**Kick-off: gantry kit**

We sell linear axes from a catalogue to small machine builders, who add their own motors and controls. They keep asking for a matched set. The kit is three items: a toothed belt linear unit for quick moves, a ball screw linear unit for hard pushing, and a T-slot beam to build them on. Plan for 500 kits a year.

**Belt unit**
- Payload 25 kg; thrust 800 N from 22 N m at the input.
- Travel 130 mm between stops, overall length up to 600 mm.
- Longer cuts will use the same drive and must reach 4 m/s at 2,000 rpm.
- The belt must be re-tensioned with nothing taken off.

**Screw unit**
- Payload 100 kg; thrust 3,900 N from 7.5 N m at the input.
- Travel 180 mm between stops, overall length up to 800 mm with its coupling half.
- 0.4 m/s at 3,000 rpm, and 1,500 km of life at full thrust.

**Both units**
- Repeatability ±0.1 mm.
- IP40 to IEC 60529 with the carriage anywhere on its travel; dry, dusty shops, 5 to 40 °C.

The whole kit may weigh up to 70 kg.

**What it must fit**
- Customers' brackets: bodies of 60 x 60 and 120 x 80 mm; a beam of 320 x 160 mm, 750 mm long, with 20 mm slots at 40 mm pitch on all four sides.
- Motor adapters: four screws on a 50 mm square, M5 for the belt unit and M6 for the screw unit, which also has a 60 mm spigot.
- Couplings: four-jaw, backlash-free, 42 mm (belt) and 48 mm (screw) in diameter. We supply our half.
- Tool plates: two rows of screws, 40 mm apart on the belt carriage and 90 mm on the screw carriage.

We mill, turn, saw and assemble in house. Regular suppliers cast, forge, mould, extrude, print, weld, cut and bend sheet, plate and anodise, and we buy standard drive parts.

---

**What the ratings ask of each drive**

For the belt, 22 N m and 800 N allow a pitch radius of at most 22 / 800 = 27.5 mm. A speed of 4 m/s at 2,000 rpm needs at least 120 mm a turn. With a 5 mm tooth pitch that leaves 24 to 34 teeth.

For the screw, a 5 mm lead gives only 0.25 m/s at 3,000 rpm. A 20 mm lead needs 3,900 x 0.020 / 2π = 12.4 N m. A 10 mm lead gives 0.5 m/s and needs 6.2 N m, or 6.9 N m at 90% efficiency.

**A belt loop round a rail, inside 60 mm**

The belt's lower run has to return inside the closed body. I put it in a chamber under the rail, so the loop encloses the guide. From the underside up come the belt chamber, a slot for a threaded bar, the rail seat at 18 mm, a low guide block to 42 mm, the carriage core to 48 mm and the belt at 52.8 mm. The two pitch lines are then 47 mm apart. A pulley of 31 teeth has a pitch diameter of 49.3 mm, which suits that stack; 24 teeth give only 38 mm. At 31 teeth a turn is 155 mm, and 22 N m gives 892 N at the pitch line, which leaves 92 N for losses.

The rail is size 15 with two blocks 72 mm apart. If a tool takes the 800 N at the carriage's top face, 24.2 mm above the belt, the couple is 19.4 N m, or 269 N on each block. The blocks are rated 9.9 kN. A size 20 low block is 4 mm taller. It would lift the belt's clamp plates from 56.4 to 60.4 mm, into the body's roof at 57.2 mm.

**Gripping and tensioning the belt**

The belt is open, 25 mm wide, polyurethane with steel cords, and tensioned to 800 N a run. Drag aside, a run therefore never carries more than 800 + 800 = 1,600 N. Each end lies with 15 teeth in a milled 7075 lock, at most 107 N a tooth; the belt's maker has still to confirm both loads. Eight screws beside the belt hold a stainless plate over it, so no hole cuts a cord. Two 4 mm dowels pass the pull to the core: 800 N on 12.6 mm² is 64 MPa.

Adjustable locks would need the strip and carriage top off, which the brief rules out. I move the idler instead. Its 12 mm axle slides 4.7 mm in two caps, drawn by two M5 screws that a key reaches through the housing's end face. On a long cut with the carriage near the idler, the run over the idler is hardly longer than the direct one, so it takes up to half of the thrust. The axle then sees 2 x (800 + 400) = 2,400 N. Each screw carries 1,200 N on 14.2 mm², or 85 MPa.

**A screw high over one rail**

The screw unit has one size 25 rail under the screw, with a flanged block before and behind the nut, 219 mm apart. Thrust taken at the top face, 42 mm above the screw, puts 748 N on each block, against 26.5 kN.

A 25 mm screw clears the guide blocks by 4 mm and the cover strip by 4.5 mm. A 32 mm screw would leave 0.5 and 1 mm. The usual 62 mm round flange on the nut would reach down to 32 mm, and the rail's top is at 32.5 mm. So the nut is a plain cylinder, 40 x 85 mm, in a bored seat, clamped against a shoulder by a retainer.

For 1,500 km at 10 mm lead the fixed bearings make 150 million turns, which calls for 3.9 x ∛150 = 20.7 kN. A preloaded pair of 60° support bearings, 20 x 47 x 15, has 23 kN. The far end floats in a 6204 bearing, so heat cannot load the screw.

**Bearing blocks that follow the nut**

Nut, core and rail already fix the screw's axis. If the bearing blocks were pinned tightly to the body as well, any error between the two would bend the screw. Their pin holes therefore have 0.25 mm of play each way, and their undersides stand 0.5 mm above the body's. With the carriage run up to a block, the block centres on the screw and is then tightened.

**Closing the slot**

A bellows that folds to a quarter of its travel at each end adds 500 mm to a cut with 1 m of travel. A 0.15 mm stainless strip makes the carriage longer, but takes no more room as the travel grows. It lies on magnetic tape beside the opening, climbs over an acetal pad inside the carriage and is laid down again by deflectors. Felt wipers sweep it. The end covers stand at least 0.5 mm above the body, and lips beside the strip leave 0.9 mm at its edges.

**The beam**

A solid bar of 320 x 160 x 750 mm would weigh 104 kg. The beam is a hollow extrusion of about 40 kg, with seven slots in each wide face and three in each narrow one. Milling twenty undercut slots into a welded box would be slow, and 375 m a year justifies a die.

**Making 500 of each**

Bodies, cores and carriage tops are extruded in 6063. Bodies and tops are milled only at seats, ends and holes; the cores are also cut down before and behind their middle. The rail seats and the cores' faces for the tops have 0.3 mm of stock. Housings, end plates and bearing blocks are milled from 6061 plate. Castings would still need every bore machined, and 500 or 1,000 a year hardly repay their tools. The pulley housing's opposite bearing seats are bored in one cut. Pulley and idler are turned from toothed bar and anodised; since aluminium grows more than the bearing rings, their bearings have C3 clearance. End covers, at 1,000 a year for each unit, are moulded in glass-filled polyamide with 0.6° of draft. Deflectors and thin plates are laser cut, and felts are die cut.

Rails, guide blocks, belt, ball screw, bearings, buffers and grease nipples are bought.

**Couplings, grease and wiring**

The jaw hubs are 42 and 48 mm in diameter, each centred by a spigot and clocked by a dowel. Drilled and extruded ways carry grease from one nipple on the belt carriage and two on the screw carriage. There are no cables: switches and cable chain brackets are the customer's, and the body slots take square nuts for them.

**Order of assembly and service**

Magnets, threaded bar and rail go into the body, then the carriage, built aside with both guide blocks pushed against one milled edge. The belt is pushed through its chamber and its ends are clamped in the open. The locks are pushed in from the ends and pinned through the top opening. The idler comes before the pulley, because its staked flanges pass the belt only while the other loop is empty. Strip, carriage top and covers close the unit. On the screw unit the bearing blocks are tightened only once the bearings are in. Caps and rings at the belt housings have notches for prising them out.

**Check against the brief**

- Volume: processes suit 500 kits a year.
- Belt thrust: 892 N before losses; to be tested that losses stay below 92 N.
- Screw thrust: 6.9 N m of the 7.5 N m at 90% efficiency; bearing and wiper drag to be tested.
- Payloads of 25 and 100 kg: met at the guides with the load's centre over the carriage: thrust at the top face and all the weight on one block make 269 + 245 = 514 N of 9.9 kN, and 748 + 981 = 1,729 N of 26.5 kN; a load that overhangs to the side twists the single rail, so the moment allowed must be worked out from the blocks' ratings, and is to be tested.
- Travel: met on the screw unit, 180 mm between buffers. Not yet met on the belt unit: it has 130 mm between buffers, but the shock absorbers' strokes come out of that until the body grows.
- Length: met, 510 mm, which may grow to 600 mm for the shock absorbers' strokes, and 683 mm with the hub.
- Speed: the belt gives 5.2 m/s at 2,000 rpm by its ratio, to be tested on a long cut; the screw gives 0.5 m/s by its lead, to be tested with the bought nut at 3,000 rpm.
- Life: by calculation (23 / 3.9)³ million turns x 10 mm = 2,050 km for the bearings and 4,100 km for the screw. The bearings' preload adds to their load and is not counted here, so their 1,500 km are not shown. They must be worked out with the maker's preload, and are to be tested; a mean load above 23 / ∛150 = 4.3 kN calls for a larger pair.
- Repeatability: to be tested.
- IP40: the widest running gap at the end covers is 0.9 mm or slightly more, with hardly any margin to the 1 mm limit, so its tolerances have to be added up before release, and wider gaps at the drives lead to sealed bearings; to be tested.
- 5 to 40 °C: not shown. Over these 35 K aluminium grows about 0.4 mm per metre more than steel, so the tension that belt and strips keep at 5 °C needs a calculation.
- Re-tensioning from outside: met.
- Mass: met, about 61 kg by estimate.
- Sections, beam slots, motor faces, couplings and the belt carriage's tool rows: met as given.
- The screw carriage's tool rows: met; open T-slots at 90 mm would need nuts that the kit does not include, so two bars with M6 threads lie in them, as on the belt carriage. They add 0.3 kg.

Weak spots that stay open: with the carriage near the pulley, the slack run keeps less than 100 N at full thrust, an estimate still to be tested, so the pretension must be kept up, and the lowest at which no tooth jumps has yet to be found by calculation. The buffers take an overrun at homing speed, not a crash at full speed. On the belt unit I can't leave it at that: on a long cut at 4 m/s the payload alone carries ½ x 25 x 4² = 200 J and could be thrown off. So our instructions must demand shock absorbers on the machine's frame that catch the tool plate at each end, sized for the loaded carriage with the motor still pushing. On this unit, if the stroke is 40 mm, 892 N over 130 mm of travel and that stroke come to 152 J, or 3.8 kN on average, and the motor's own inertia comes on top. At 510 mm overall the strokes come out of the 130 mm of travel. Before release the body must grow by them, here by at most 600 - 510 = 90 mm for both. The absorbers' stroke has still to be worked out, and from it the lengths of body, rail, strip and belt. The model doesn't have this change yet. A longer cut grows by the strokes of its own absorbers. On the screw unit I can't leave it at the buffers either: 100 kg at 0.5 m/s carry 12.5 J, thrust and turning parts add more, and whether the buffers take that must be settled by a sum before release. Neither drive locks itself, so an upright axis needs a motor brake, and on the belt unit also a catch in case the belt tears; the instructions must say so.

design.py (build123d, millimetres) builds the pieces and their assembly, and ends with product, the parts list, where each made piece names the folder of its shop programs. Its other words: bodies: what moves as one, the first standing still; joins: how the copies of a body hold; joints: a tree, each at 0 in the pose drawn; stops: copies that meet at the end of a range; couples: gears, screws, belts and cables; order: each copy with the way it comes from, and how far; show: about six seconds of the product at work; bends: pressed aside as the other moves; in_place: wound, tied or threaded where it sits; carries: the load of its use; yearly: how many are made in a year; spec: the ratings, loads, sizes and flows of such a product; tools: tool points with their payload; unit: two parts of one bought reducer or screw; tolerances: datums, sizes and fits that matter, by piece. Part 1 of 3:

FILE: design.py
"""Gantry kit: a toothed belt unit 60 x 60, a ball screw unit 120 x 80 and a T-slot beam 320 x 160.

Both units are closed by a steel strip and are sold without a motor. In a unit, x runs along the travel from the
body's middle and z up from its underside; carriage pieces count x from the carriage's middle, end pieces from the
face that looks toward that middle.
"""

import itertools
import math

from build123d import *


UP, DOWN, RIGHT, LEFT, BACK, FRONT = (0, 0, 1), (0, 0, -1), (1, 0, 0), (-1, 0, 0), (0, 1, 0), (0, -1, 0)
ABOVE, BELOW = (Align.CENTER, Align.CENTER, Align.MIN), (Align.CENTER, Align.CENTER, Align.MAX)


def both(*values):
    return [side * value for value in values for side in (-1, 1)]


def grid(*axes):
    return list(itertools.product(*[axis if isinstance(axis, (list, tuple)) else [axis] for axis in axes]))


def row(count, pitch):
    return [(k - (count - 1) / 2) * pitch for k in range(count)]


# ---------------------------------------------------------------- shop standards
PITCH = {2: 0.4, 2.5: 0.45, 3: 0.5, 4: 0.7, 5: 0.8, 6: 1}  # ISO 261 coarse threads
CLEARANCE = {2: 2.4, 2.5: 2.9, 3: 3.4, 4: 4.5, 5: 5.5, 6: 6.6}  # ISO 273 medium holes
COUNTERBORE = {3: 6, 4: 7.5, 5: 9.5, 6: 10.5}  # for ISO 4762 heads
WIDE_COUNTERBORE = 7.5  # for the M3 heads that show on the screw unit
COUNTERSINK = 2.24  # ISO 10642 head, in thread diameters
RUN_OUT = 3  # pitches drilled beyond a blind thread
CAP_HEAD = {3: 5.5, 4: 7, 5: 8.5, 6: 10}
HEX_KEY = {2.5: 2, 3: 2.5, 4: 3, 5: 4, 6: 5}
SMALL_KEY = {2: 1.3, 2.5: 1.5, 3: 2, 4: 2.5, 5: 3, 6: 4}  # in countersunk and button heads
SQUARE_NUT = {4: (7, 2.2), 5: (8, 2.7), 6: (10, 3.2)}  # DIN 562, side and thickness; the bodies' slots take them
LEAD_IN = 0.5  # chamfer on bores, spigots and shaft ends
DIE_RADIUS = 0.4  # least corner of an extrusion
DRAFT = 0.6  # degrees, on mouldings
SPIGOT_PLAY = 0.04  # on a pilot's diameter
DOWEL_PLAY = 0.02  # in the piece that is lifted off
DOWEL_GRIP = 0.015  # P7, in the piece that keeps the pin
RAIL_PLAY = 0.1  # in its seat
TIP_ROOM = 0.8  # under the rail screws
BEARING_LEAD_IN = 0.3
NOTCH_R = 1.6
WIPER_PLAY = 0.25  # in the end covers
STRIP_WIPER, STRIP_WIPER_SQUEEZE = (5, 3), 0.5  # length and thickness of the felt across the strip, behind each cover's nose
SOLE_GAP = 0.8  # from the body's top to the covers, which never touch the strip
APRON_T, APRON_GAP = 2, 0.5  # the wall that shuts the room under an end cover
TONGUE_PLAY = 0.1  # in the end covers
TONGUE_GAP = 0.3  # under it, over the two ledges that shut an end cover toward the slots
CHAMBER_R = 1.5
PROFILE_PLAY = 0.3  # a side, where one profile lies in another
FACING = 0.3  # stock on the seats of an extrusion
STRIP_T = 0.15  # cover strip
STRIP_GAP = 0.3  # between the strip and what guides it
PAD_PEG, PAD_PEG_GRIP = (3, 3), 0.1  # in reamed holes; they keep the slide pad on the core until the strip lies on it
O_RING = (3, 1.5)  # bore and cord, at the guide blocks' grease ports
O_RING_ROOM = 1.2
INLET_D, INLET_RING, INLET_SEAT = 2, (2.5, 1), (4.8, 0.8)  # where the grease passes from the top into the core
JAWS = 4
JAW_HALF_ANGLE = 14
JAW_FLANK = ((0.56, 0.1), (0.78, 0.14))  # root and waist, as shares of the hub's radius
HUB_T = 9
JAW_L, JAW_CHAMFER = 13, 1
HUB_SPIGOT_L = 2.5
HUB_DOWEL = (4, 10)
MOTOR_SQUARE = 50
MOTOR_HOLES = grid(both(MOTOR_SQUARE / 2), both(MOTOR_SQUARE / 2))


class Belt:
    """Size 60 unit with a toothed belt."""

    at, turn = (84, -232, 0), -5
    carriage = 42
    # body
    width, height, length = 60, 60, 366
    corners = (1, 2)  # lower and upper radius
    slots = [(11, 6, 1.8, 5)]  # height, mouth, lip, and the thread of its square nuts
    opening = 20
    recess = (11.5, 20.5, 1)  # from, to and depth of the channel beside the opening
    room = [(19, 19, 1), (19, 47), (21, 47), (21, 57.2, 1), (opening / 2, 57.2)]  # half the inside
    chambers = [(24.5, 28.5, 7, 18), (25.5, 52, 5, 10), (0, 5.9, 28, 6.8), (19.5, 6, 6, 7)]  # y, z, width, height; the belt returns in the middle one
    ports = grid(both(22.5), 42) + grid(both(19), 14.5)
    port_screw, port_depth = (4, 16), 14
    body_dowels, body_dowel = grid(both(10), 14), (4, 12)
    strip_w = 31
    # guide, size 15
    seat, rail_l = 18, 360
    rail = (15, 15, 11)  # width, height, waist
    rail_hole, rail_screw = (4.5, 7.5, 5.3), (4, 16)
    rail_xs = row(6, 60)
    bar, bar_nose, bar_top = (10, 4), (4, 0), 16  # width and height of the threaded bar, and of its part in the slot's mouth
    block = dict(height=24, gap=4.3, width=34, body=34, flange=7, length=61.4, steel=39.4)
    block_x, block_holes, block_screw = 36, (26, 26), (4, 8)
    # carriage core
    foot_z = seat + block["height"]
    core_l, foot_w, foot_top = 114, 36.4, 48
    datum_h = 2  # both guide blocks are pushed against this edge while their screws are tightened
    tower_l, neck_w = 50, 17
    wing_w, wing_z, mount_z = 50, 60.8, 66.5
    crest_w, crest_z, pad_t, peg_y = 32.4, 65.5, 1.5, 12.5
    mounts, mount_screw, mount_seat = grid(both(5, 21), both(20)), (3, 8), 69.3
    top_dowels, top_dowel = [(-12, -20), (12, 20)], (3, 8)
    # carriage top and covers
    top_l, top_z, skirt_z = 174, 77, 62.5
    top_corner, tongue, tongue_r = 1, 8, 1.5  # the tongue laps over each end cover, between the slots
    top_slot_y, top_slot = 20, (6.2, 1.5, 9.8, 4.6)  # mouth, lip, chamber, depth
    groove_z, groove = 69.5, (3, 2.2)
    passage_w, passage_z = 32.4, 71
    ramp = (10, 82)  # the strip bends down over the slide pad's crown, and meets the magnets under the deflectors
    deflector, deflector_t = (25, 85), 6
    deflector_xs, deflector_y, deflector_screw = (30, 59), 12.5, (2, 10)
    cover_l, cover_nose, cover_chin = 22, (4, 2), 1.2
    cover_slot_z = 73.5
    cover_recess = (28.4, 74)  # width and floor between the ledges under the tongue
    cover_holes, cover_screw, cover_grip = grid(both(20), groove_z), (3, 12), 6
    cover_pockets = [(7.6, 13.2, 64.8, 74.8, 73.6, 19.8), (26.5, 3, 66.5, 74.8, 73.6, 19.8)]  # y, width, floor, roof at the mouth and at the end, depth
    cover_wall = 2.2
    wiper_y, wiper_w, wiper_short = 27.5, 2, 4
    wiper_squeeze = 0.5  # the felt is so much higher than its room
    nipple_xs, nipple_thread, nipple_hexagon, nipple_pad = (11,), 4, 5.5, (8.5, 2.5)  # the pad takes a nut driver
    inlet_y, grease_d, grease_z, grease_depth, grease_plug = -19.5, 2.05, 63.3, 26.5, (2.5, 3)
    # end housings
    end_l, end_h = 72, 66
    axis_z = 30.5
    notches = (10,)  # their length, for each slot; the square nuts go in there
    buffer, buffer_places = (12.5, 20, 4, 10), grid(both(9.5), 40.5)  # diameter, length, thread, stud
    motor_thread, motor_depth = 5, 9
    pull_holes, pull_screw, pull_sink, pull_bore = grid(both(12.5), 59.5), (3, 20), 5, COUNTERBORE[3]
    clamp_x, clamp_ys, clamp_floor = 27, both(8), 3
    grip_l, take_up = 10, 3  # the length of strip that is clamped, and the travel left in its clamp
    plate, plate_holes, clamp_screw = (strip_w, 2), clamp_ys, (2.5, 5)  # it lies on the strip
    hub_d, hub_circle, hub_screw, hub_pilot = 42, 24, (6, 14), 12
    travel, reserve = 65, 5  # each way from the middle to the buffers, and what a working stroke leaves of it
    thrust, torque, payload = 800, 22, 25  # N, N m, kg; at full thrust two buffers give about 4 of their 8 mm, and a metal stop follows them


class Screw:
    """Size 120 x 80 unit with a ball screw."""

    at, turn = (0, 0, 0), 0
    carriage = 24
    # body
    width, height, length = 120, 80, 536
    corners = (1.5, 3)
    slots = [(15.5, 7, 2.5, 6), (59.5, 5, 2, 4)]
    opening = 52
    recess = (27.5, 43, 1.5)
    room = [(38, 12, 2), (42, 22, 3), (42, 72, 2), (30, 76.3, 3), (opening / 2, 76.3)]
    chambers = [(51, 38.5, 12, 27), (24.5, 6, 29, 6)]
    ports = grid(both(51), 71) + grid(both(46), 15)
    port_screw, port_depth = (6, 55), 18
    body_dowels, body_dowel = grid(both(45), 6), (5, 16)
    strip_w = 64
    # guide, size 25
    seat, rail_l = 10.5, 530
    rail = (23, 22, 16.6)
    rail_hole, rail_screw = (7, 11, 9), (6, 20)
    rail_xs = row(9, 60)
    bar, bar_nose, bar_top = (15, 6), (9, 1.8), 8.2
    block = dict(height=36, gap=5.5, width=70, body=47, flange=14, length=84, steel=58)
    block_x, block_holes, block_screw = 109.5, (45, 57), (6, 25)  # screwed from below through its M8 threads
    # carriage core
    foot_z = seat + block["height"]
    core_l, foot_w, foot_top = 304, 80, 73
    datum_h = 4  # the nut's seat is bored true to this edge and to the blocks' seats
    tower_l, neck_w = 116, 50
    wing_w, wing_z, mount_z = 104, 81, 90
    crest_w, crest_z, pad_t, peg_y = 66, 92, 2, 20
    mounts, mount_screw, mount_seat = grid((-50, -10, 30), -45) + grid((-30, 10, 50), 45), (5, 10), 92.8
    top_dowels, top_dowel = [(-30, -45), (30, 45)], (4, 12)
    # carriage top and covers
    top_l, top_z, skirt_z = 260, 105, 82.5
    top_corner, tongue, tongue_r = 2, 9, 3
    top_slot_y, top_slot = 45, (10, 2.5, 16, 7)
    groove_z, groove = 94, (4, 3.5)
    passage_w, passage_z = 67, 100
    ramp = (46, 125)
    deflector, deflector_t = (63, 128), 10
    deflector_xs, deflector_y, deflector_screw = (71, 100), 20, (3, 8)
    cover_l, cover_nose, cover_chin = 35, (11, 3.5), 1.5
    cover_slot_z = 99
    cover_recess = (72, 100)
    cover_channel = 2  # each slot runs on down the nose, so deep
    cover_holes, cover_screw, cover_grip = grid(both(37.5), groove_z), (4, 16), 8
    cover_pockets = [
        (8, 13.5, 86, 102, 99.4, 32), (24, 13.5, 86, 102, 99.4, 32), (32, 8, 98.5, 102.4, 101, 30),
        (50.5, 13, 88.3, 96, 95.6, 30), (55, 4, 92, 102, 99.4, 32), (39, 10, 84.8, 88.4, 88.1, 30),
    ]
    cover_wall = 3
    wiper_y, wiper_w, wiper_short = 57, 3, 4
    wiper_squeeze = 0.8
    nipple_xs, nipple_thread, nipple_hexagon, nipple_pad = (41.5, 52), 6, 7, (11, 3.5)  # the first feeds the nut, the second both guide blocks
    inlet_y, grease_d, grease_z, grease_depth, grease_plug = -38, 4.2, 85, 44, (5, 5)
    # bearing blocks
    end_l, end_h = 52, 96
    axis_z = 63
    notches = (11, 8)
    buffer, buffer_places = (25, 20, 6, 18), grid(both(26), 50)
    motor_thread, motor_depth = 6, 12
    pull_holes, pull_screw, pull_sink, pull_bore = grid(both(36), 82), (3, 45), 5, WIDE_COUNTERBORE
    clamp_x, clamp_ys, clamp_floor = 0.5, both(13, 21), 3.5
    grip_l, take_up = 8, 2
    plate, plate_ys, plate_holes, clamp_screw = (16, 3), both(17), both(4), (3, 8)  # tapped; one lies under the strip on each side of the screw
    hub_d, hub_circle, hub_screw, hub_pilot = 48, 32, (5, 12), 16
    travel, reserve = 90, 10
    thrust, torque, payload = 3900, 7.5, 100  # at full thrust two buffers give about 4.5 of the 13 mm that are left beside the cover


# ---------------------------------------------------------------- belt drive
BELT_PITCH, BELT_W, BELT_TEETH = 5, 25, 195  # HTD 5M
BELT_BACK, BELT_LAND = 1.17, 0.57  # outside and inside the pitch line
TOOTH_R, TOOTH_H, ROOT_R = 1.49, 2.06, 0.43
TEETH = 31  # 155 mm a turn
FEED = TEETH * BELT_PITCH
PITCH_R = FEED / (2 * math.pi)
PULLEY_X = 40  # from the housing's inner face
PULLEY_AT = Belt.length / 2 + PULLEY_X
PULLEY_D = 2 * (PITCH_R - BELT_LAND)
PULLEY_W, PULLEY_L = 26, 54
GROOVE_D, GROOVE_H, TIP_R = 3.1, 2.16, 0.48  # HTD 5M pulley bar
GROOVE_R = PULLEY_D / 2 - GROOVE_H + GROOVE_D / 2
PULLEY_THREAD = 13  # depth for the hub screws
FLANGE_D, FLANGE_T, FLANGE_BORE = 52, 1, 35.2
SHIM = (35.1, 45, 0.5)  # DIN 988
PULLEY_BEARING = (35, 55, 10)  # 6907 C3
JOURNAL_D = PULLEY_BEARING[0] + 0.015  # m5
BEARING_Y = PULLEY_W / 2 + FLANGE_T + SHIM[2]
CIRCLIP_Y = BEARING_Y + PULLEY_BEARING[2]
CIRCLIP_GROOVE = (58, 2.15)  # DIN 472 55 x 2
CAP_D, CAP_T, CAP_PLAY = 58.5, 1.5, 0.15
CAP_RING = (PULLEY_BEARING[1] + 0.08, 52, 1.6)  # outside, inside and height
CAP_NOTCH = (10, 3)  # length and width; it goes through the rim
CAP_RELIEF = (16, 5)  # the ring is cut away under it, so that a blade gets behind the rim
HUB_RING_D = 43.5
HOUSING_CHAMFERS = ((6, 4), (3, 3))  # inner and outer top edge
WINDOW = (28.8, 56, 36, 5.5)  # width, height, depth, radius of the belt's way
END_PLATE_T, END_PLATE_PLAY = 9, 0.1
END_PLATE = [(23.6, 10, 3), (23.6, 18, 4), (27, 21, 4), (27, 59, 3)]  # half the outline
END_PLATE_NOTCH = (29, 49, 3.5)  # width, floor and radius under the upper run
SOCKET_DEPTH, STRIP_SLOT_DEPTH = END_PLATE_T + 0.2, END_PLATE_T + 1
END_PLATE_SINK = 4.4
CROSS_SCREW_AT, CROSS_SCREW, CROSS_DEPTH = (4.5, 22.5), (3, 10), 8
CROSS_SET_AT, CROSS_SET = (3.5, 56.5), (3, 3)
LID_X, LID, LID_R = 7, (51, 32, 2), 3
LID_LEDGE, LID_PLAY = 2, 0.1
LID_SET_XS, LID_SET_Z, LID_SET = (11, 44.5), 62, (3, 12)  # the first pair grips the lid, the second locks the strip clamp
LID_RIB = (2, 3.4)
STRIP_SLOT, STRIP_SLOT_PLAY = (57.7, 60.9), 0.7  # floor and roof, and the room beside each edge of the strip
BELT_CLAMP_L = LID_X + LID[0] - LID_LEDGE - Belt.take_up - Belt.clamp_x
BELT_CLAMP_TOP, BELT_CLAMP_STEP = 63.8, 12
BELT_CLAMP_KEEL = (28.8, 1.2)  # width and height of what runs between the bearings
SLOT_BAR = (170, 9, 4)
SLOT_BAR_NOSE = (Belt.top_slot[0] - 2 * PROFILE_PLAY, 1.3)
SLOT_BAR_XS, SLOT_BAR_THREAD, SLOT_BAR_SET = both(16, 40, 56, 72), 4, (3, 4)
GALLERY = (3.3, 57)  # diameter and height of the core's grease gallery
GALLERY_PLUG = (4, 4)
BLOCK_PORT = 25  # from a guide block's middle
BLOCK_SCREW_SINK = (8, 2.4)  # the heads lie under the belt locks
BELT_HUB_HOLE = 7
# belt locks
FIRST_TOOTH, GRIPPED = 37, 15  # from the carriage's middle; teeth in each lock, which bear 100 N each at full thrust
GRIP_XS = [FIRST_TOOTH + k * BELT_PITCH for k in range(GRIPPED)]
GRIP_D, GRIP_H, GRIP_CHAMFER, GRIP_RUN_OUT = 3, TOOTH_H + 0.05, 0.3, 4  # the gaps for those teeth
BELT_END = FIRST_TOOTH - BELT_PITCH / 2
BELT_Z = 52.8  # the pitch line in the locks; it lies below the pulleys' tops, so that the clamp plates clear the body's roof
LAND_Z, LEDGE_Z = BELT_Z - BELT_LAND, BELT_Z + BELT_BACK - 0.1  # a plate is screwed down on the ledges, and nips the belt by 0.1
LOCK_W, LOCK_CHANNEL = 40, (BELT_W + 0.4, 1.5)  # the channel's width and corner radius
LOCK_START = Belt.tower_l / 2 + PROFILE_PLAY
LOCK_END = Belt.top_l / 2 + Belt.cover_l + 1  # its nose meets the end plate before the cover can meet the housing
TAB_END, TAB_Z = BELT_END - 1, 54.5
LOCK_X, LOCK_SCREW = 29.5, (4, 12)
LOCK_DOWELS, LOCK_DOWEL = grid(LOCK_X, both(6.5)), (4, 16)  # they take the belt's pull, and stand proud for pliers
HEEL, HEEL_END = (11, 33, 14), Belt.length / 2 - Belt.travel - Belt.buffer[1]  # it strikes the buffers
BELT_PLATE = (GRIPPED * BELT_PITCH, LOCK_W, 2.5)
BELT_PLATE_X = BELT_END + BELT_PLATE[0] / 2
BELT_SCREWS, BELT_SCREW = grid(both(12.5, 32.5), both(16)), (3, 8)  # beside the belt
# idler
IDLER_BEARING, IDLER_BEARING_Y = (12, 28, 8), 5  # 6001 C3
IDLER_SEAT_D, IDLER_BORE = IDLER_BEARING[1] - 0.025, 25  # P6, which still grips the turning rings when warm, and the shoulder between the bearings
IDLER_SPIGOT_D, IDLER_LIP = FLANGE_BORE - 0.1, (36.3, 0.5)  # the lip is staked over the flange
IDLER_WINDOW_W = 32  # the idler goes in with its flanges
AXLE_D, AXLE_L, AXLE_FLATS = IDLER_BEARING[0] - 0.01, 52, (10, 10.5)  # g6; across the flats, and their length
AXLE_GROOVE = (11.5, 1.1)  # DIN 471 12 x 1
AXLE_CLIP = dict(thick=1, lug=3.3, back=1.8, hole=1.7, wide=3.4, gap=3.3)
AXLE_CLIP_Y = IDLER_BEARING_Y + IDLER_BEARING[2]
AXLE_CAP_L, AXLE_CAP_NECK = Belt.width / 2 - CAP_T - IDLER_WINDOW_W / 2, (50, 2)  # the neck lets a blade behind the rim
AXLE_RANGE, AXLE_PLAY = (-3.5, 1.2), 0.1  # it slides so far from the caps' middle
DRAW_Y, DRAW_SCREW = 21.5, (5, 30)  # from outside they draw the axle back and tension the belt to 800 N a run
DRAW_SEAT, DRAW_BORE = 25, 9  # a head lies half in the cap and half in the housing, and so keys them together

# ---------------------------------------------------------------- screw drive
SCREW_D, LEAD = 25, 10
NUT_D, NUT_L = 40, 85  # its seat is H7
NUT_SHOULDER = 47  # the seat's end, from the carriage's middle
NUT_X = NUT_SHOULDER - NUT_L / 2
NUT_PEG, NUT_PEG_DEPTH, NUT_KEYWAY = (6, 20), 2.2, (20, 6.05, 2.5)
SCREW_WAY = 29  # through the core, the retainer and the stop plates
NUT_WAY = (46, 4)  # width and corner radius of the fork through which the nut goes in
KEEL_W, KEEL_Z = 52, 33.5
SHOULDER = ((40, 70), (25, 75))  # the core's roof
SEAT_R = 8  # in the corners of the guide blocks' seats
KEEL_GALLERY = (3.3, 38.5)  # diameter and height
RISERS = list(zip(Screw.nipple_xs, (-10, -19)))  # down to the nut, and past it to the keel
RISER_THREAD = 9  # for their plugs
BLOCK_END = Screw.block_x - Screw.block["length"] / 2
NOZZLE_D, NOZZLE_SHANK, NOZZLE_GRIP = 8, (4, 5), 0.02  # from the gallery to each guide block
PORT_D = 2
RETAINER, RETAINER_R = (41, 54, 8.5), 3  # width, height and thickness of its flange
RETAINER_GAP, RETAINER_PLAY = 0.5, 0.1  # the flange stands off the core, so that the nut is clamped at every tolerance
RETAINER_X = Screw.tower_l / 2 + RETAINER_GAP
RETAINER_NOSE_L = RETAINER_X + NUT_SHOULDER - NUT_L
RETAINER_HOLES, RETAINER_SCREW, RETAINER_SINK, RETAINER_DEPTH = grid(both(14.5), [Screw.axis_z + z for z in both(21)]), (5, 12), 5.3, 10
STOP_PLATE_T, STOP_PLATE_Z = Screw.length / 2 - Screw.travel - Screw.buffer[1] - Screw.core_l / 2, (36, 70)  # it covers both buffers
STOP_HOLES, STOP_SCREW, STOP_DEPTH = grid(both(31.5), Screw.axis_z), (5, 16), 12
SCREW_BEARING = (20, 47, 15)  # a pair of 60 degree screw support bearings at the drive
FLOATING_BEARING = (*SCREW_BEARING[:2], 14)  # 6204
BEARING_X = 13  # the shoulder, from the block's inner face
BLOCK_BORE = 39
BLOCK_CHAMFER = 4
BLOCK_PIN_HOLE, BLOCK_SCREW_HOLE = 5.5, 7  # ISO 273 medium and coarse; each block is centred on the screw with the carriage beside it, and then tightened
BLOCK_RELIEF = 0.5  # its underside stays clear of the mounting face wherever it is set
PILOT_D = 60  # H7, for the motor adapter
BEARING_END = BEARING_X + 2 * SCREW_BEARING[2]
BEARING_PROUD = 0.5  # so that the cover clamps the outer rings at every tolerance
PILOT_X = BEARING_END - BEARING_PROUD
DEFLECTOR_SINK = 3.3
PORT_SINK, PORT_CAP, PORT_CAP_GRIP = 12, (11, 3), 0.3
COVER_T, COVER_BORE, COVER_PLAY = 5, 36, 0.1
COVER_CIRCLE, COVER_SCREWS, COVER_SCREW, COVER_SINK, COVER_DEPTH = 52.5, 6, (3, 10), 3, 9.5
BEARING_FLOAT = 1  # each way, for tolerances and heat
BLIND_SPIGOT_L = PILOT_X - BEARING_X - FLOATING_BEARING[2] - 2 * BEARING_FLOAT
CLAMP_PLAY = 0.7  # round the strip clamp in its pocket, and under the strip's edges
CLAMP_POCKET_DEPTH = Screw.clamp_x + Screw.grip_l + Screw.take_up
SCREW_CLAMP, SCREW_CLAMP_Z = (Screw.grip_l, 80, 6), 79  # it slides out over the body once its two screws are out
THREAD_L, TAIL_L = Screw.length + 2 * BEARING_X + BEARING_FLOAT, 4  # from bearing to bearing, and beyond the far one
SHAFT_GROOVE = (19, 1.3)  # DIN 471 20 x 1.2
LOCK_NUT, LOCK_NUT_FACE, LOCK_RUN_OUT = (32, 6, 1), 26, 1.5  # DIN 981 KM4: diameter, height, pitch; its thread runs on under the bearing
FLANGE_X, DRIVE_FLANGE_L, DRIVE_FLANGE_T, DRIVE_NECK = 50, 23, 12, 26
KEY, KEY_DEPTHS, KEY_X = (16, 5, 5), (3, 2.3), 10  # DIN 6885
CENTRE_SCREW, CENTRE_DEPTH = (6, 25), 16
SHAFT_END = Screw.length / 2 + FLANGE_X + DRIVE_FLANGE_L - HUB_SPIGOT_L - 0.5
SCREW_HUB_TURN = -13
SCREW_SLOT_BAR = (256, 15, 6.3)
SCREW_SLOT_BAR_NOSE = (Screw.top_slot[0] - 2 * PROFILE_PLAY, 2.3)
SCREW_SLOT_BAR_XS, SCREW_SLOT_BAR_THREAD, SCREW_SLOT_BAR_SET = both(20, 50, 80, 110), 6, (4, 6)

# ---------------------------------------------------------------- beam
BEAM_AT, BEAM_TURN = (-407, 433, 0), 4
BEAM_W, BEAM_H, BEAM_L = 320, 160, 750
BEAM_PITCH, BEAM_SLOTS = 40, (7, 3)  # in a wide and in a narrow face
BEAM_CORNER, BEAM_EDGE = 3, 0.8
BEAM_SLOT = [(12, 0), (12, 2), (10, 2), (10, 13.5), (17.5, 13.5), (17.5, 18.5, 2), (13, 23, 3)]  # half width and depth
BEAM_CAVITY = [(21, 29, 3), (26, 39, 3.5)]  # half width and depth below the face
BEAM_CAVITY_XS, BEAM_PORT_XS = row(3, 2 * BEAM_PITCH), row(4, 2 * BEAM_PITCH)
BEAM_MIDDLE = (57, 70, 7)  # width, height, chamfer
BEAM_CHAMBER = [(34.5, 23, 2), (42, 28, 2), (41.5, 34, 1.5), (37, 38), (43, 41), (48, 35, 3), (106, 35, 3), (115, 26, 3)]
BEAM_PORT_D, BEAM_RIB_D = 10.2, 2.8  # M12 core; the flutes between the ribs
BEAM_CORNER_HOLE, BEAM_FLUTE_R = 11.5, 6.2
BEAM_KEYHOLE = (127.5, 47, 9, 2.5, 6)  # x, z, side, radius, neck toward the port


# ================================================================ features
def places(way, points):
    """A location at each point, with z along way."""
    return [Plane(origin=point, z_dir=way).location for point in points]


def on(way, points):
    """The points of a face that looks along way."""
    return Locations(*places(way, points))


def core_d(size):
    return round(size - PITCH[size], 2)


def hole(d, depth):
    Cylinder(d / 2, depth, align=BELOW, mode=Mode.SUBTRACT)


def lead_in(d, size=LEAD_IN):
    Cone(d / 2, d / 2 + size, size, align=BELOW, mode=Mode.SUBTRACT)


def tapped(size, depth):
    hole(size, depth)
    hole(core_d(size), depth + RUN_OUT * PITCH[size])


def counterbored(size, sink, depth, d=None):
    hole(d or COUNTERBORE[size], sink)
    hole(CLEARANCE[size], depth)


def countersunk(size, depth):
    hole(CLEARANCE[size], depth)
    lead_in(CLEARANCE[size], (COUNTERSINK * size - CLEARANCE[size]) / 2)


def dowel_depth(dowel):
    return dowel[1] / 2 + 1


def mirrored(half):
    """The right half of an outline, and its left half after it."""
    return half + [(-x, *rest) for x, *rest in half[::-1] if x]


def profile(corners, radius=0):
    """A polygon with rounded corners; a corner's third number is its own radius."""
    points, edges, turns = [Vector(*corner[:2]) for corner in corners], [], []
    for k, (point, corner) in enumerate(zip(points, corners)):
        r = corner[2] if len(corner) > 2 else radius
        back, on_ = (points[k - 1] - point).normalized(), (points[(k + 1) % len(points)] - point).normalized()
        half = math.radians(back.get_angle(on_)) / 2
        turns.append((point + back * (r / math.tan(half)), point + on_ * (r / math.tan(half))))
        if r:
            edges.append(Edge.make_three_point_arc(turns[-1][0], point + (back + on_).normalized() * (r / math.sin(half) - r), turns[-1][1]))
    edges += [Edge.make_line(turns[k - 1][1], turns[k][0]) for k in range(len(turns)) if (turns[k - 1][1] - turns[k][0]).length > 1e-6]
    face = Face(Wire(edges))
    return Sketch([face if face.normal_at().Z > 0 else -face])


def t_slot(mouth, lip, chamber, depth):
    """Half a T-slot as (across, depth), from the face inward."""
    return [(mouth / 2, 0), (mouth / 2, lip), (chamber / 2, lip), (chamber / 2, depth)]


def turned(corners):
    """A solid about z from its half section (radius, z)."""
    with BuildPart() as solid:
        with BuildSketch(Plane.XZ):
            add(profile(corners))
        revolve(axis=Axis.Z)
    return solid.part


# ================================================================ beam
def beam_section():
    w, h = BEAM_W / 2, BEAM_H / 2
    slot = mirrored(BEAM_SLOT)
    top = [(x + a, h - depth, *r) for x in row(BEAM_SLOTS[0], BEAM_PITCH)[::-1] for a, depth, *r in slot]
    side = [(w - depth, z - a, *r) for z in row(BEAM_SLOTS[1], BEAM_PITCH) for a, depth, *r in slot]
    half = side + [(w, h, BEAM_CORNER)] + top + [(-w, h, BEAM_CORNER)]
    cavity = profile(mirrored([(a, -depth, r) for a, depth, r in BEAM_CAVITY]))
    chamber = profile(BEAM_CHAMBER + [(x, -z, *r) for x, z, *r in BEAM_CHAMBER[::-1]])
    wide, high, cut = BEAM_MIDDLE
    key_x, key_z, key_side, key_r, key_neck = BEAM_KEYHOLE
    with BuildSketch() as section:
        add(profile(half + [(-x, -z, *r) for x, z, *r in half], BEAM_EDGE))
        add(profile(mirrored([(wide / 2 - cut, -high / 2), (wide / 2, cut - high / 2), (wide / 2, high / 2 - cut), (wide / 2 - cut, high / 2)]), BEAM_CORNER), mode=Mode.SUBTRACT)
        with PolarLocations(0, 2):
            add(chamber, mode=Mode.SUBTRACT)
            with Locations(*grid(BEAM_CAVITY_XS, h), Location((w, 0), -90)):
                add(cavity, mode=Mode.SUBTRACT)
        for x, z in grid(both(1), both(1)):
            with Locations((x * key_x, z * key_z)):
                RectangleRounded(key_side, key_side, key_r, mode=Mode.SUBTRACT)
            SlotCenterPoint((x * (key_x + BEAM_PORT_XS[-1]) / 2, z * (key_z + BEAM_PITCH) / 2), (x * key_x, z * key_z), key_neck, mode=Mode.SUBTRACT)
        for x, z in grid(BEAM_PORT_XS, both(BEAM_PITCH)):  # screw ports, each with two flutes on its inner side
            with Locations((x, z)):
                Circle(BEAM_PORT_D / 2, mode=Mode.SUBTRACT)
                away = (-math.copysign(1, x), math.copysign(1, z) * (1 if abs(x) == BEAM_PITCH else -1))
                with PolarLocations(BEAM_PORT_D / 2 - 0.5, 2, math.degrees(math.atan2(away[1], away[0])) - 30, 120):
                    Circle(BEAM_RIB_D / 2, mode=Mode.SUBTRACT)
        with Locations(*grid(both(w - BEAM_CORNER_HOLE), both(h - BEAM_CORNER_HOLE))):
            Circle(BEAM_PORT_D / 2, mode=Mode.SUBTRACT)
            for turn in (45, -45):
                SlotCenterToCenter(2 * BEAM_FLUTE_R, BEAM_RIB_D, rotation=turn, mode=Mode.SUBTRACT)
    return section.sketch


def make_beam():
    with BuildPart() as beam:
        with BuildSketch(Plane.XZ):
            add(beam_section())
        extrude(amount=-BEAM_L)
    return beam.part


# ================================================================ bodies and guides
def rail_screw_z(u):
    return u.seat + u.rail[1] - u.rail_hole[2]


def slot_chamber(lip, nut):
    """Width of a body's slot behind its lips, and its depth from the face."""
    side, thick = SQUARE_NUT[nut]
    return side + 2 * PROFILE_PLAY, lip + thick + 2 * DIE_RADIUS


def body_section(u):
    w, (inner, outer, deep) = u.width / 2, u.recess
    floor, rail = u.room[0][1], u.rail[0] / 2 - FACING
    mouth, bar, bar_floor = u.bar_nose[0] / 2 + PROFILE_PLAY, u.bar[0] / 2 + PROFILE_PLAY, rail_screw_z(u) - u.rail_screw[1] - TIP_ROOM
    half = [(w, 0, u.corners[0])]
    for z, slot_mouth, lip, nut in u.slots:
        half += [(w - depth, z - a) for a, depth in mirrored(t_slot(slot_mouth, lip, *slot_chamber(lip, nut)))]
    half += [(w, u.height, u.corners[1]), (outer, u.height), (outer, u.height - deep), (inner, u.height - deep, 0), (inner, u.height), (u.opening / 2, u.height)]
    half += u.room[::-1] + [(rail, floor, 0), (rail, u.seat + FACING, 0), (mouth, u.seat + FACING), (mouth, u.bar_top), (bar, u.bar_top, 0.2), (bar, bar_floor)]
    with BuildSketch() as section:
        add(profile(mirrored(half), DIE_RADIUS))
        for y, z, wide, high in u.chambers:
            with Locations(*grid(both(y) if y else 0, z)):
                RectangleRounded(wide, high, CHAMBER_R, mode=Mode.SUBTRACT)
        with Locations(*u.ports):
            Circle(core_d(u.port_screw[0]) / 2, mode=Mode.SUBTRACT)
    return section.sketch


def rail_seat(u):
    """Its two walls; the rail is pushed against the second, which is on the side of the core's datum edge."""
    return -u.rail[0] / 2 - RAIL_PLAY, u.rail[0] / 2


def body(u):
    with BuildPart() as part:
        with BuildSketch(Plane.YZ):
            add(body_section(u))
        extrude(amount=u.length / 2, both=True)
        with Locations((0, sum(rail_seat(u)) / 2, u.seat)):
            Box(u.length, u.rail[0] + RAIL_PLAY, u.rail[1], align=ABOVE, mode=Mode.SUBTRACT)
        for side in (-1, 1):
            with on((side, 0, 0), [(side * u.length / 2, y, z) for y, z in u.ports]):
                hole(u.port_screw[0], u.port_depth)
            with on((side, 0, 0), [(side * u.length / 2, y, z) for y, z in u.body_dowels]):
                hole(u.body_dowel[0] - DOWEL_GRIP, dowel_depth(u.body_dowel))
    return part.part


def make_belt_body():
    return body(Belt)


def make_screw_body():
    return body(Screw)


def threaded_bar(u):
    (wide, high), (nose_w, nose_h) = u.bar, u.bar_nose
    with BuildPart() as bar:
        Box(u.rail_l, wide, high - nose_h, align=BELOW)
        if nose_h:
            Box(u.rail_l, nose_w, nose_h, align=ABOVE)
        with on(UP, grid(u.rail_xs, 0, nose_h)):
            hole(u.rail_screw[0], high)
    return bar.part


def make_belt_threaded_bar():
    return threaded_bar(Belt)


def make_screw_threaded_bar():
    return threaded_bar(Screw)


def rail_section(u, play=0):
    w, h, waist = u.rail[0] / 2 + play, u.rail[1], u.rail[2] / 2 + play
    return profile(mirrored([(w, -play), (w, 0.45 * h), (waist, 0.58 * h), (waist, 0.68 * h), (w, 0.8 * h), (w, 0.95 * h + play), (w - 0.05 * h, h + play)]))


def make_rail(u):
    through, head, sink = u.rail_hole
    with BuildPart() as rail:
        with BuildSketch(Plane.YZ):
            add(rail_section(u))
        extrude(amount=u.rail_l / 2, both=True)
        with on(UP, grid(u.rail_xs, 0, u.rail[1])):
            hole(head, sink)
            hole(through, u.rail[1])
    return rail.part


def block_screw_places(u):
    return grid(both(u.block_x - u.block_holes[0] / 2, u.block_x + u.block_holes[0] / 2), both(u.block_holes[1] / 2))


def make_guide_block(u):
    """Its grease port is in the end cap at -x: on top in size 15, in the end face in size 25."""
    b, cap_drop = u.block, 0.4
    with BuildPart() as block:
        with Locations((0, 0, b["height"])):
            Box(b["steel"], b["body"], b["height"] - b["gap"], align=BELOW)
            Box(b["steel"], b["width"], b["flange"], align=BELOW)
        chamfer(block.edges().filter_by(Axis.X).group_by(Axis.Z)[-1], LEAD_IN)
        with Locations((0, 0, b["gap"])):
            Box(b["length"], b["body"] - 1, b["height"] - b["gap"] - cap_drop, align=ABOVE)
        with BuildSketch(Plane.YZ):
            add(rail_section(u, 0.05))
        extrude(amount=b["length"], both=True, mode=Mode.SUBTRACT)
        with on(UP, grid(both(u.block_holes[0] / 2), both(u.block_holes[1] / 2), b["height"])):
            hole(*((u.block_screw[0], 6) if u is Belt else (6.8, b["flange"])))
        port = (UP, (-BLOCK_PORT, 0, b["height"])) if u is Belt else (LEFT, (-b["length"] / 2, 0, KEEL_GALLERY[1] - u.seat))
        with on(port[0], [port[1]]):
            hole(O_RING[0] + 2 * O_RING[1] + 0.4, O_RING_ROOM)
            hole(PORT_D, 6)
    return block.part


def magnet_size(u):
    return u.strip_w / 2 - u.recess[0], u.recess[2]


def make_magnet(u):
    with BuildPart() as magnet:
        Box(u.length - 1, *magnet_size(u), align=BELOW)
    return magnet.part


# ================================================================ cover strip
def under_strip(u, lift, left, right):
    """What lies under the strip, raised by lift: flat on the magnets, then over two arcs up to the crest."""
    crest, foot = u.ramp
    low, high = u.height + lift, u.crest_z + u.pad_t + lift
    middle = ((crest + foot) / 2, (low + high) / 2)
    with BuildSketch() as region:
        with BuildLine():
            for side, end in ((-1, left), (1, right)):
                Polyline((0, 0), (end, 0), (end, low), (side * foot, low))
                TangentArc((side * foot, low), (side * middle[0], middle[1]), tangent=(-side, 0))
                TangentArc((side * crest, high), (side * middle[0], middle[1]), tangent=(side, 0))
            Line((-crest, high), (crest, high))
        make_face()
    return region.sketch


def make_cover_strip(u):
    clamp = u.length / 2 + u.clamp_x + u.grip_l / 2
    ends = [x - u.carriage for x in both(clamp + u.grip_l / 2)]
    with BuildPart() as strip:
        with BuildSketch(Plane.XZ):
            add(under_strip(u, STRIP_T, *ends))
            add(under_strip(u, 0, *ends), mode=Mode.SUBTRACT)
        extrude(amount=u.strip_w / 2, both=True)
        with on(UP, grid([x - u.carriage for x in both(clamp)], u.clamp_ys, u.height + 1)):
            hole(CLEARANCE[u.clamp_screw[0]], 2)
    return strip.part


def slide_pad(u):
    """The strip runs over its crown."""
    with BuildPart() as pad:
        with BuildSketch():
            RectangleRounded(u.tower_l, u.strip_w, 2)
        extrude(amount=u.pad_t + 1, taper=DRAFT)
        with BuildSketch(Plane.XZ):
            with Locations((0, -u.crest_z)):
                add(under_strip(u, 0, *both(u.length / 2)))
        extrude(amount=u.strip_w, both=True, mode=Mode.INTERSECT)
        with Locations(*grid(0, both(u.peg_y))):
            Cylinder((PAD_PEG[0] + PAD_PEG_GRIP) / 2, PAD_PEG[1], align=BELOW)
        chamfer(pad.edges().group_by(Axis.Z)[0], LEAD_IN)
    return pad.part


def make_belt_slide_pad():
    return slide_pad(Belt)


def make_screw_slide_pad():
    return slide_pad(Screw)


def deflector_outline(u):
    with BuildSketch() as outline:
        add(profile(list(zip([*u.deflector, *u.deflector[::-1]], (u.height, u.height, u.passage_z, u.passage_z)))))
        add(under_strip(u, STRIP_T + STRIP_GAP, *both(u.length / 2)), mode=Mode.SUBTRACT)
        fillet(outline.vertices().filter_by(lambda v: round(v.X, 3) in u.deflector), 1)
    return outline.sketch


def deflector(u):
    with BuildPart() as runner:
        with BuildSketch(Plane.XZ):
            add(deflector_outline(u))
        extrude(amount=u.deflector_t / 2, both=True)
        with on(UP, grid(u.deflector_xs, 0, u.passage_z)):
            hole(u.deflector_screw[0], u.passage_z - u.height)
    return runner.part


def make_belt_deflector():
    return deflector(Belt)


def make_screw_deflector():
    return deflector(Screw)


def strip_plate(u):
    (wide, thick), size = u.plate, u.clamp_screw[0]
    with BuildPart() as plate:
        with BuildSketch():
            RectangleRounded(u.grip_l, wide, 1)
        extrude(amount=thick)
        with on(UP, grid(0, u.plate_holes, thick)):
            hole(CLEARANCE[size] if u is Belt else size, thick)
    return plate.part


def make_belt_strip_plate():
    return strip_plate(Belt)


def make_screw_strip_plate():
    return strip_plate(Screw)


def belt_clamp_outline():
    with BuildSketch() as outline:
        RectangleRounded(BELT_CLAMP_L, LID[1] - 2 * LID_PLAY, LID_R, align=(Align.MIN, Align.CENTER))
    return outline.sketch


def make_belt_strip_clamp():
    u = Belt
    with BuildPart() as clamp:
        with BuildSketch(Plane.XY.offset(u.height - u.clamp_floor)):
            add(belt_clamp_outline())
        extrude(amount=BELT_CLAMP_TOP - u.height + u.clamp_floor)
        with Locations((0, 0, u.height)):
            Box(2 * BELT_CLAMP_STEP, u.width, u.height, align=ABOVE, mode=Mode.SUBTRACT)
        with Locations(*grid(0, both((BELT_CLAMP_KEEL[0] + u.width) / 2), u.height - u.clamp_floor)):
            Box(2 * BELT_CLAMP_L, u.width, BELT_CLAMP_KEEL[1], align=ABOVE, mode=Mode.SUBTRACT)
        with on(UP, grid(u.grip_l / 2, u.clamp_ys, u.height)):
            hole(u.clamp_screw[0], u.clamp_floor)
        with on(RIGHT, [(BELT_CLAMP_L, y, z) for y, z in u.pull_holes]):
            tapped(u.pull_screw[0], u.grip_l)
    return clamp.part


def make_screw_strip_clamp():
    u = Screw
    with BuildPart() as clamp:
        with Locations((u.grip_l / 2, 0, SCREW_CLAMP_Z)):
            Box(*SCREW_CLAMP, align=ABOVE)
        with Locations((u.grip_l / 2, 0, u.height + STRIP_T)):
            Box(u.grip_l, u.strip_w + 2 * STRIP_GAP, u.height, align=BELOW, mode=Mode.SUBTRACT)
        with on(UP, grid(u.grip_l / 2, u.clamp_ys, SCREW_CLAMP_Z + SCREW_CLAMP[2])):
            countersunk(u.clamp_screw[0], SCREW_CLAMP[2])
        with on(RIGHT, [(u.grip_l, y, z) for y, z in u.pull_holes]):
            hole(u.pull_screw[0], u.grip_l)
    return clamp.part


# ================================================================ carriages
def core_section(u):
    foot, neck, wing, crest = u.foot_w / 2, u.neck_w / 2, u.wing_w / 2, u.crest_w / 2
    low, mount = u.foot_z - u.datum_h, u.mount_z + FACING
    keel = [] if u is Belt else [(KEEL_W / 2, KEEL_Z, 2), (KEEL_W / 2, low, 2)]
    shoulder = [(foot, u.foot_top), (neck, u.foot_top)] if u is Belt else [(*corner, 2) for corner in SHOULDER]
    half = [*keel, (foot, low), *shoulder, (neck, u.wing_z), (wing, u.wing_z), (wing, mount), (crest, mount, 0), (crest, u.crest_z)]
    with BuildSketch() as section:
        add(profile(mirrored(half), DIE_RADIUS))
        for d, z in [GALLERY] if u is Belt else [KEEL_GALLERY, (SCREW_WAY, u.axis_z)]:
            with Locations((0, z)):
                Circle(d / 2, mode=Mode.SUBTRACT)
    return section.sketch


def core_seats(u):
    """The feet, the faces for the top, its screws and dowels, the holes for the slide pad, and the grease inlets."""
    with Locations(*grid(both((u.core_l + u.tower_l) / 4), 0, u.foot_top)):
        Box((u.core_l - u.tower_l) / 2, u.width, u.height, align=ABOVE, mode=Mode.SUBTRACT)
    with Locations(*grid(0, both((u.crest_w + u.width) / 2), u.mount_z)):
        Box(u.tower_l, u.width, 1, align=ABOVE, mode=Mode.SUBTRACT)
    with on(UP, [(x, y, u.mount_z) for x, y in u.mounts]):
        hole(u.mount_screw[0], u.mount_z - u.wing_z)
    with on(UP, [(x, y, u.mount_z) for x, y in u.top_dowels]):
        hole(u.top_dowel[0] - DOWEL_GRIP, u.mount_z - u.wing_z)
    with on(UP, grid(0, both(u.peg_y), u.crest_z)):
        hole(PAD_PEG[0], PAD_PEG[1] + 2)
    with on(UP, grid(u.nipple_xs, u.inlet_y, u.mount_z)):
        hole(*INLET_SEAT)
        hole(INLET_D, u.mount_z - u.grease_z)
    with on(FRONT, grid(u.nipple_xs, -u.wing_w / 2, u.grease_z)):
        hole(u.grease_plug[0], u.grease_plug[1] + 1)
        hole(u.grease_d, u.grease_depth)


def grease_outlets():
    """Place and top of the holes to the guide blocks; one rises to the cross hole."""
    return zip(both(Belt.block_x - BLOCK_PORT), (GALLERY[1], Belt.grease_z))


def make_belt_core():
    u, foot = Belt, Belt.foot_top - Belt.foot_z
    with BuildPart() as core:
        with BuildSketch(Plane.YZ):
            add(core_section(u))
        extrude(amount=u.core_l / 2, both=True)
        core_seats(u)
        with Locations((0, (u.block["width"] - u.width) / 2, u.foot_z)):  # the guide blocks' seat, beside the datum edge
            Box(u.core_l, u.width, u.datum_h, align=BELOW, mode=Mode.SUBTRACT)
        with on(UP, [(x, y, u.mount_z) for x, y in block_screw_places(u)]):  # the inner screws are reached through the wings
            counterbored(u.block_screw[0], u.mount_z - u.foot_top + BLOCK_SCREW_SINK[1], u.mount_z - u.foot_z, BLOCK_SCREW_SINK[0])
        for x, top in grease_outlets():
            with on(DOWN, [(x, 0, u.foot_z)]):
                hole(u.grease_d, top - u.foot_z)
        for side in (-1, 1):
            with on(UP, [(side * LOCK_X, 0, u.foot_top)]):
                hole(LOCK_SCREW[0], foot)
            with on(UP, [(side * x, y, u.foot_top) for x, y in LOCK_DOWELS]):
                hole(LOCK_DOWEL[0] - DOWEL_GRIP, foot)
            with on((side, 0, 0), [(side * u.tower_l / 2, 0, GALLERY[1])]):
                hole(GALLERY_PLUG[0], GALLERY_PLUG[1] + 1)
    return core.part


def riser_holes():
    """Mouth, way and depth of the holes that lead on from the screw core's two cross holes."""
    u, (nut, keel) = Screw, RISERS
    return [
        ((*nut, u.crest_z), UP, u.crest_z - u.axis_z - SCREW_WAY / 2),
        ((*keel, u.crest_z), UP, u.crest_z - KEEL_GALLERY[1]),
        ((keel[0], -KEEL_W / 2, KEEL_GALLERY[1]), FRONT, KEEL_W / 2),
    ]


def make_screw_core():
    u, arm = Screw, (Screw.core_l - Screw.tower_l) / 2
    with BuildPart() as core:
        with BuildSketch(Plane.YZ):
            add(core_section(u))
        extrude(amount=u.core_l / 2, both=True)
        core_seats(u)
        with BuildSketch(Plane.XY.offset(u.foot_z)):  # the guide blocks' seats, beside the datum edge
            with Locations(*grid(both(u.tower_l / 2 + arm), (u.block["width"] - u.width) / 2)):
                RectangleRounded(2 * arm, u.width, SEAT_R)
        extrude(amount=KEEL_Z - u.foot_z, mode=Mode.SUBTRACT)
        with BuildSketch(Plane.XY.offset(u.foot_z)):  # the fork
            with Locations((-u.core_l / 2, 0)):
                RectangleRounded(2 * arm, *NUT_WAY)
        extrude(amount=u.foot_top - u.foot_z, mode=Mode.SUBTRACT)
        with on(LEFT, [(-u.tower_l / 2 - 1, 0, u.axis_z)]):  # the lead-in runs out in the fork's corners
            hole(NUT_D, u.tower_l / 2 + 1 + NUT_SHOULDER)  # H7
            lead_in(NUT_D, LEAD_IN + 1)
        with on(LEFT, [(-u.tower_l / 2, y, z) for y, z in RETAINER_HOLES]):
            tapped(RETAINER_SCREW[0], RETAINER_DEPTH)
        with on(DOWN, [(x, y, u.foot_z) for x, y in block_screw_places(u)]):
            tapped(u.block_screw[0], block_thread_depth())
        with on(BACK, [(NUT_X, u.foot_w / 2, u.axis_z)]):
            hole(NUT_PEG[0], u.foot_w / 2)
        for mouth, way, depth in riser_holes():
            with on(way, [mouth]):
                hole(u.grease_plug[0], RISER_THREAD)
                hole(u.grease_d, depth)
        for side in (-1, 1):
            with on((side, 0, 0), [(side * u.tower_l / 2, 0, KEEL_GALLERY[1])]):
                hole(NOZZLE_SHANK[0], NOZZLE_SHANK[1] + 1)
            with on((side, 0, 0), [(side * u.core_l / 2, y, z) for y, z in STOP_HOLES]):
                tapped(STOP_SCREW[0], STOP_DEPTH)
    return core.part


def block_thread_depth():
    return Screw.block_screw[1] - Screw.block["flange"] + 2

def top_section(u):
    w, pocket, passage, (groove_w, groove_d) = u.width / 2, u.wing_w / 2 + PROFILE_PLAY, u.passage_w / 2, u.groove
    wiper = [(u.wiper_y - a, u.skirt_z + z, *r) for a, z, *r in mirrored([(u.wiper_w / 2, 0), (u.wiper_w / 2, u.wiper_w, 0)])]
    groove = [(w - depth, u.groove_z - a) for a, depth in mirrored([(groove_w / 2, 0), (groove_w / 2, groove_d)])]
    slot = [(u.top_slot_y + a, u.top_z - depth) for a, depth in mirrored(t_slot(*u.top_slot))]
    half = [(passage, u.passage_z), (passage, u.mount_z), (pocket, u.mount_z, 0.2), (pocket, u.skirt_z), *wiper, (w, u.skirt_z), *groove, (w, u.top_z, u.top_corner), *slot]
    return profile(mirrored(half), DIE_RADIUS)


def nipple_depth(u):
    return u.nipple_pad[1] + u.nipple_thread + 1


def nipple_hole_depth(u):
    return u.width / 2 + u.inlet_y + INLET_D / 2 + 0.1


def cover_thread_depth(u):
    return u.cover_screw[1] - u.cover_grip + 2


def tongue_outline(u, play=0):
    """The top's middle band, from above."""
    with BuildSketch() as outline:
        RectangleRounded(u.top_l + 2 * (u.tongue + play), 2 * (u.top_slot_y + play) - u.top_slot[0], u.tongue_r + play)
    return outline.sketch


def carriage_top(u):
    floor = u.top_z - u.top_slot[3]
    with BuildPart() as top:
        with BuildSketch(Plane.YZ):
            add(top_section(u))
        extrude(amount=u.top_l / 2 + u.tongue, both=True)
        with BuildSketch(Plane.XY.offset(u.top_z)):
            Rectangle(u.length, u.width + 2)
            add(tongue_outline(u), mode=Mode.SUBTRACT)
            Rectangle(u.top_l, u.width + 2, mode=Mode.SUBTRACT)
        extrude(amount=-u.top_slot[1], mode=Mode.SUBTRACT)
        with Locations(*grid(both((u.top_l + u.tongue) / 2), 0, u.top_z - u.top_slot[1])):
            Box(u.tongue, u.width, u.height, align=BELOW, mode=Mode.SUBTRACT)
        with on(UP, [(x, y, floor) for x, y in u.mounts]):
            counterbored(u.mount_screw[0], floor - u.mount_seat, floor - u.mount_z)
        with on(UP, [(x, y, floor) for x, y in u.top_dowels]):
            hole(u.top_dowel[0] + DOWEL_PLAY, floor - u.mount_z)
        with on(UP, grid(both(*u.deflector_xs), both(u.deflector_y), u.top_z)):
            if u is Belt:
                countersunk(u.deflector_screw[0], u.top_z - u.passage_z)
            else:
                counterbored(u.deflector_screw[0], DEFLECTOR_SINK, u.top_z - u.passage_z, WIDE_COUNTERBORE)
        with on(FRONT, grid(u.nipple_xs, -u.width / 2, u.groove_z)):
            hole(*u.nipple_pad)
            hole(u.nipple_thread, nipple_depth(u))
            hole(core_d(u.nipple_thread), nipple_hole_depth(u))
        with on(DOWN, grid(u.nipple_xs, u.inlet_y, u.mount_z)):
            hole(INLET_D, u.groove_z - u.mount_z)
        for side in (-1, 1):
            with on((side, 0, 0), [(side * u.top_l / 2, y, z) for y, z in u.cover_holes]):
                tapped(u.cover_screw[0], cover_thread_depth(u))
    return top.part


def make_belt_carriage_top():
    return carriage_top(Belt)


def make_screw_carriage_top():
    return carriage_top(Screw)


def cover_skin(u):
    """The end cover's outside: slots run through it, a sole reaches down to the strip, and the nose is bevelled."""
    w, sole, mouth = u.width / 2, u.strip_w / 2 + u.cover_wall, u.top_slot[0] / 2
    slot = [(u.top_slot_y + a, *rest) for a, *rest in mirrored([(mouth, u.top_z), (mouth, u.cover_slot_z, 0.6 * mouth)])]
    half = [(sole, u.height + SOLE_GAP), (sole, u.skirt_z), (w, u.skirt_z), (w, u.top_z), *slot]
    run, drop = u.cover_nose
    first, step, last = u.strip_w / 2 + 3 * STRIP_GAP, u.recess[1] - APRON_GAP, u.wiper_y - u.wiper_w / 2 - APRON_GAP
    low, high, roof = u.height - u.recess[2] + APRON_GAP, u.height + APRON_GAP, u.skirt_z + APRON_GAP
    apron = [(first, low), (step, low), (step, high), (last, high), (last, roof), (first, roof)]
    with BuildPart() as skin:
        with BuildSketch(Plane.YZ):
            add(profile(mirrored(half)))
        extrude(amount=u.cover_l, taper=DRAFT)
        chamfer(skin.faces().sort_by(Axis.X)[-1].edges().filter_by(lambda e: abs(e.center().Y) > sole and e.center().Z < u.groove_z + 1), u.cover_chin)
        with BuildSketch(Plane.YZ):
            add([profile([(side * y, z) for y, z in apron]) for side in (-1, 1)])
        extrude(amount=APRON_T)
        with BuildSketch(Plane.XZ):
            Polygon((u.cover_l - run, u.top_z), (u.cover_l, u.top_z - drop), (u.cover_l, u.top_z), align=None)
        extrude(amount=w, both=True, mode=Mode.SUBTRACT)
        if u is Screw:
            with Locations(*grid(u.cover_l, both(u.top_slot_y), u.top_z)):
                Box(2 * u.cover_channel, 2 * mouth, u.height, align=BELOW, mode=Mode.SUBTRACT)
        radius, deep = COUNTERBORE[u.cover_screw[0]] / 2, u.cover_l - u.cover_grip
        with on(RIGHT, [(u.cover_grip, y, z) for y, z in u.cover_holes]):
            Cone(radius - 0.1, radius - 0.1 + deep * math.tan(math.radians(DRAFT)), deep, align=ABOVE, mode=Mode.SUBTRACT)
    return skin.part


def cover_rooms(u):
    """What is cored from the joint face: pockets, the strip's way, the wiper grooves, the room for the top's tongue and the screw holes."""
    deep, slope = u.cover_l - u.cover_wall, math.tan(math.radians(DRAFT))
    felt_z = u.height + STRIP_T + STRIP_WIPER[1] - STRIP_WIPER_SQUEEZE
    wiper_z, wiper_l = u.skirt_z + u.wiper_w, u.cover_l - u.wiper_short + WIPER_PLAY
    ledge_z = u.top_z - u.top_slot[1] - TONGUE_GAP
    rooms = [(y, *sizes) for at, *sizes in u.cover_pockets for y in both(at)]
    rooms += [(0, *u.cover_recess, u.top_z, u.top_z, u.tongue + TONGUE_PLAY)]
    rooms += [(0, u.strip_w + 4 * STRIP_GAP, u.height - 1, felt_z + deep * slope, felt_z, deep)]
    rooms += [(y, u.wiper_w + 2 * WIPER_PLAY, u.height, wiper_z + WIPER_PLAY + wiper_l * slope, wiper_z + WIPER_PLAY, wiper_l) for y in both(u.wiper_y)]
    with BuildPart() as cores:
        for y, wide, low, roof, end, depth in rooms:
            with BuildSketch(Plane.YZ):
                with Locations((y, low)):
                    Rectangle(wide, roof - low, align=(Align.CENTER, Align.MIN))
            with BuildSketch(Plane.YZ.offset(depth)):
                with Locations((y, low + depth * slope)):
                    Rectangle(wide - 2 * depth * slope, end - low - depth * slope, align=(Align.CENTER, Align.MIN))
            loft(ruled=True)
        with BuildSketch(Plane((0, 0, ledge_z), (1, 0, slope), (-slope, 0, 1))):
            with Locations((-u.top_l / 2, 0)):
                add(tongue_outline(u, TONGUE_PLAY))
        extrude(amount=u.top_z - ledge_z + 1, dir=UP)
        split(bisect_by=Plane.YZ)
        radius = CLEARANCE[u.cover_screw[0]] / 2
        with on(RIGHT, [(0, y, z) for y, z in u.cover_holes]):
            Cone(radius + u.cover_grip * slope, radius, u.cover_grip, align=ABOVE)
    return cores.part


def end_cover(u):
    with BuildPart() as cover:
        add(cover_skin(u))
        add(cover_rooms(u), mode=Mode.SUBTRACT)
    return cover.part


def make_belt_end_cover():
    return end_cover(Belt)


def make_screw_end_cover():
    return end_cover(Screw)


def wiper_size(u):
    return u.top_l + 2 * (u.cover_l - u.wiper_short), u.wiper_w, u.skirt_z + u.wiper_w - u.height + u.wiper_squeeze


def side_wiper(u):
    with BuildPart() as wiper:
        Box(*wiper_size(u), align=ABOVE)
    return wiper.part


def make_belt_side_wiper():
    return side_wiper(Belt)


def make_screw_side_wiper():
    return side_wiper(Screw)


def strip_wiper(u):
    with BuildPart() as wiper:
        Box(STRIP_WIPER[0], u.strip_w, STRIP_WIPER[1], align=ABOVE)
    return wiper.part


def make_belt_strip_wiper():
    return strip_wiper(Belt)


def make_screw_strip_wiper():
    return strip_wiper(Screw)


def slot_bar(size, nose, xs, tool_thread, set_thread):
    (length, wide, high), (nose_w, nose_h) = size, nose
    with BuildPart() as bar:
        Box(length, wide, high - nose_h, align=BELOW)
        Box(length, nose_w, nose_h, align=ABOVE)
        with on(UP, grid(xs, 0, nose_h)):
            hole(tool_thread, high)
        with on(UP, [(0, 0, nose_h)]):
            hole(set_thread, high)
    return bar.part


def make_slot_bar():
    return slot_bar(SLOT_BAR, SLOT_BAR_NOSE, SLOT_BAR_XS, SLOT_BAR_THREAD, SLOT_BAR_SET[0])


def make_screw_slot_bar():
    return slot_bar(SCREW_SLOT_BAR, SCREW_SLOT_BAR_NOSE, SCREW_SLOT_BAR_XS, SCREW_SLOT_BAR_THREAD, SCREW_SLOT_BAR_SET[0])


# ================================================================ belt drive
def upper_run(pulley_at, carriage):
    """Slope and length of the belt from a lock's nose up to its pulley."""
    reach, rise = pulley_at - carriage - LOCK_END, BELT_Z - Belt.axis_z
    return math.asin(PITCH_R / math.hypot(reach, rise)) - math.atan2(rise, reach), math.sqrt(reach**2 + rise**2 - PITCH_R**2)


def belt_marks(pulley_at, carriage):
    """Along the pitch line from a lock's first tooth: the lock's nose, where the belt meets and leaves the pulley, and the lower run's middle."""
    slope, run = upper_run(pulley_at, carriage)
    return list(itertools.accumulate([LOCK_END - FIRST_TOOTH, run, PITCH_R * (math.pi + slope), pulley_at]))


BELT_L = (BELT_TEETH - 1) * BELT_PITCH
IDLER_AT = PULLEY_AT + (BELT_L - sum(belt_marks(PULLEY_AT, x)[-1] for x in both(Belt.carriage))) / 2
BELT_HALVES = ((PULLEY_AT, Belt.carriage), (IDLER_AT, -Belt.carriage))
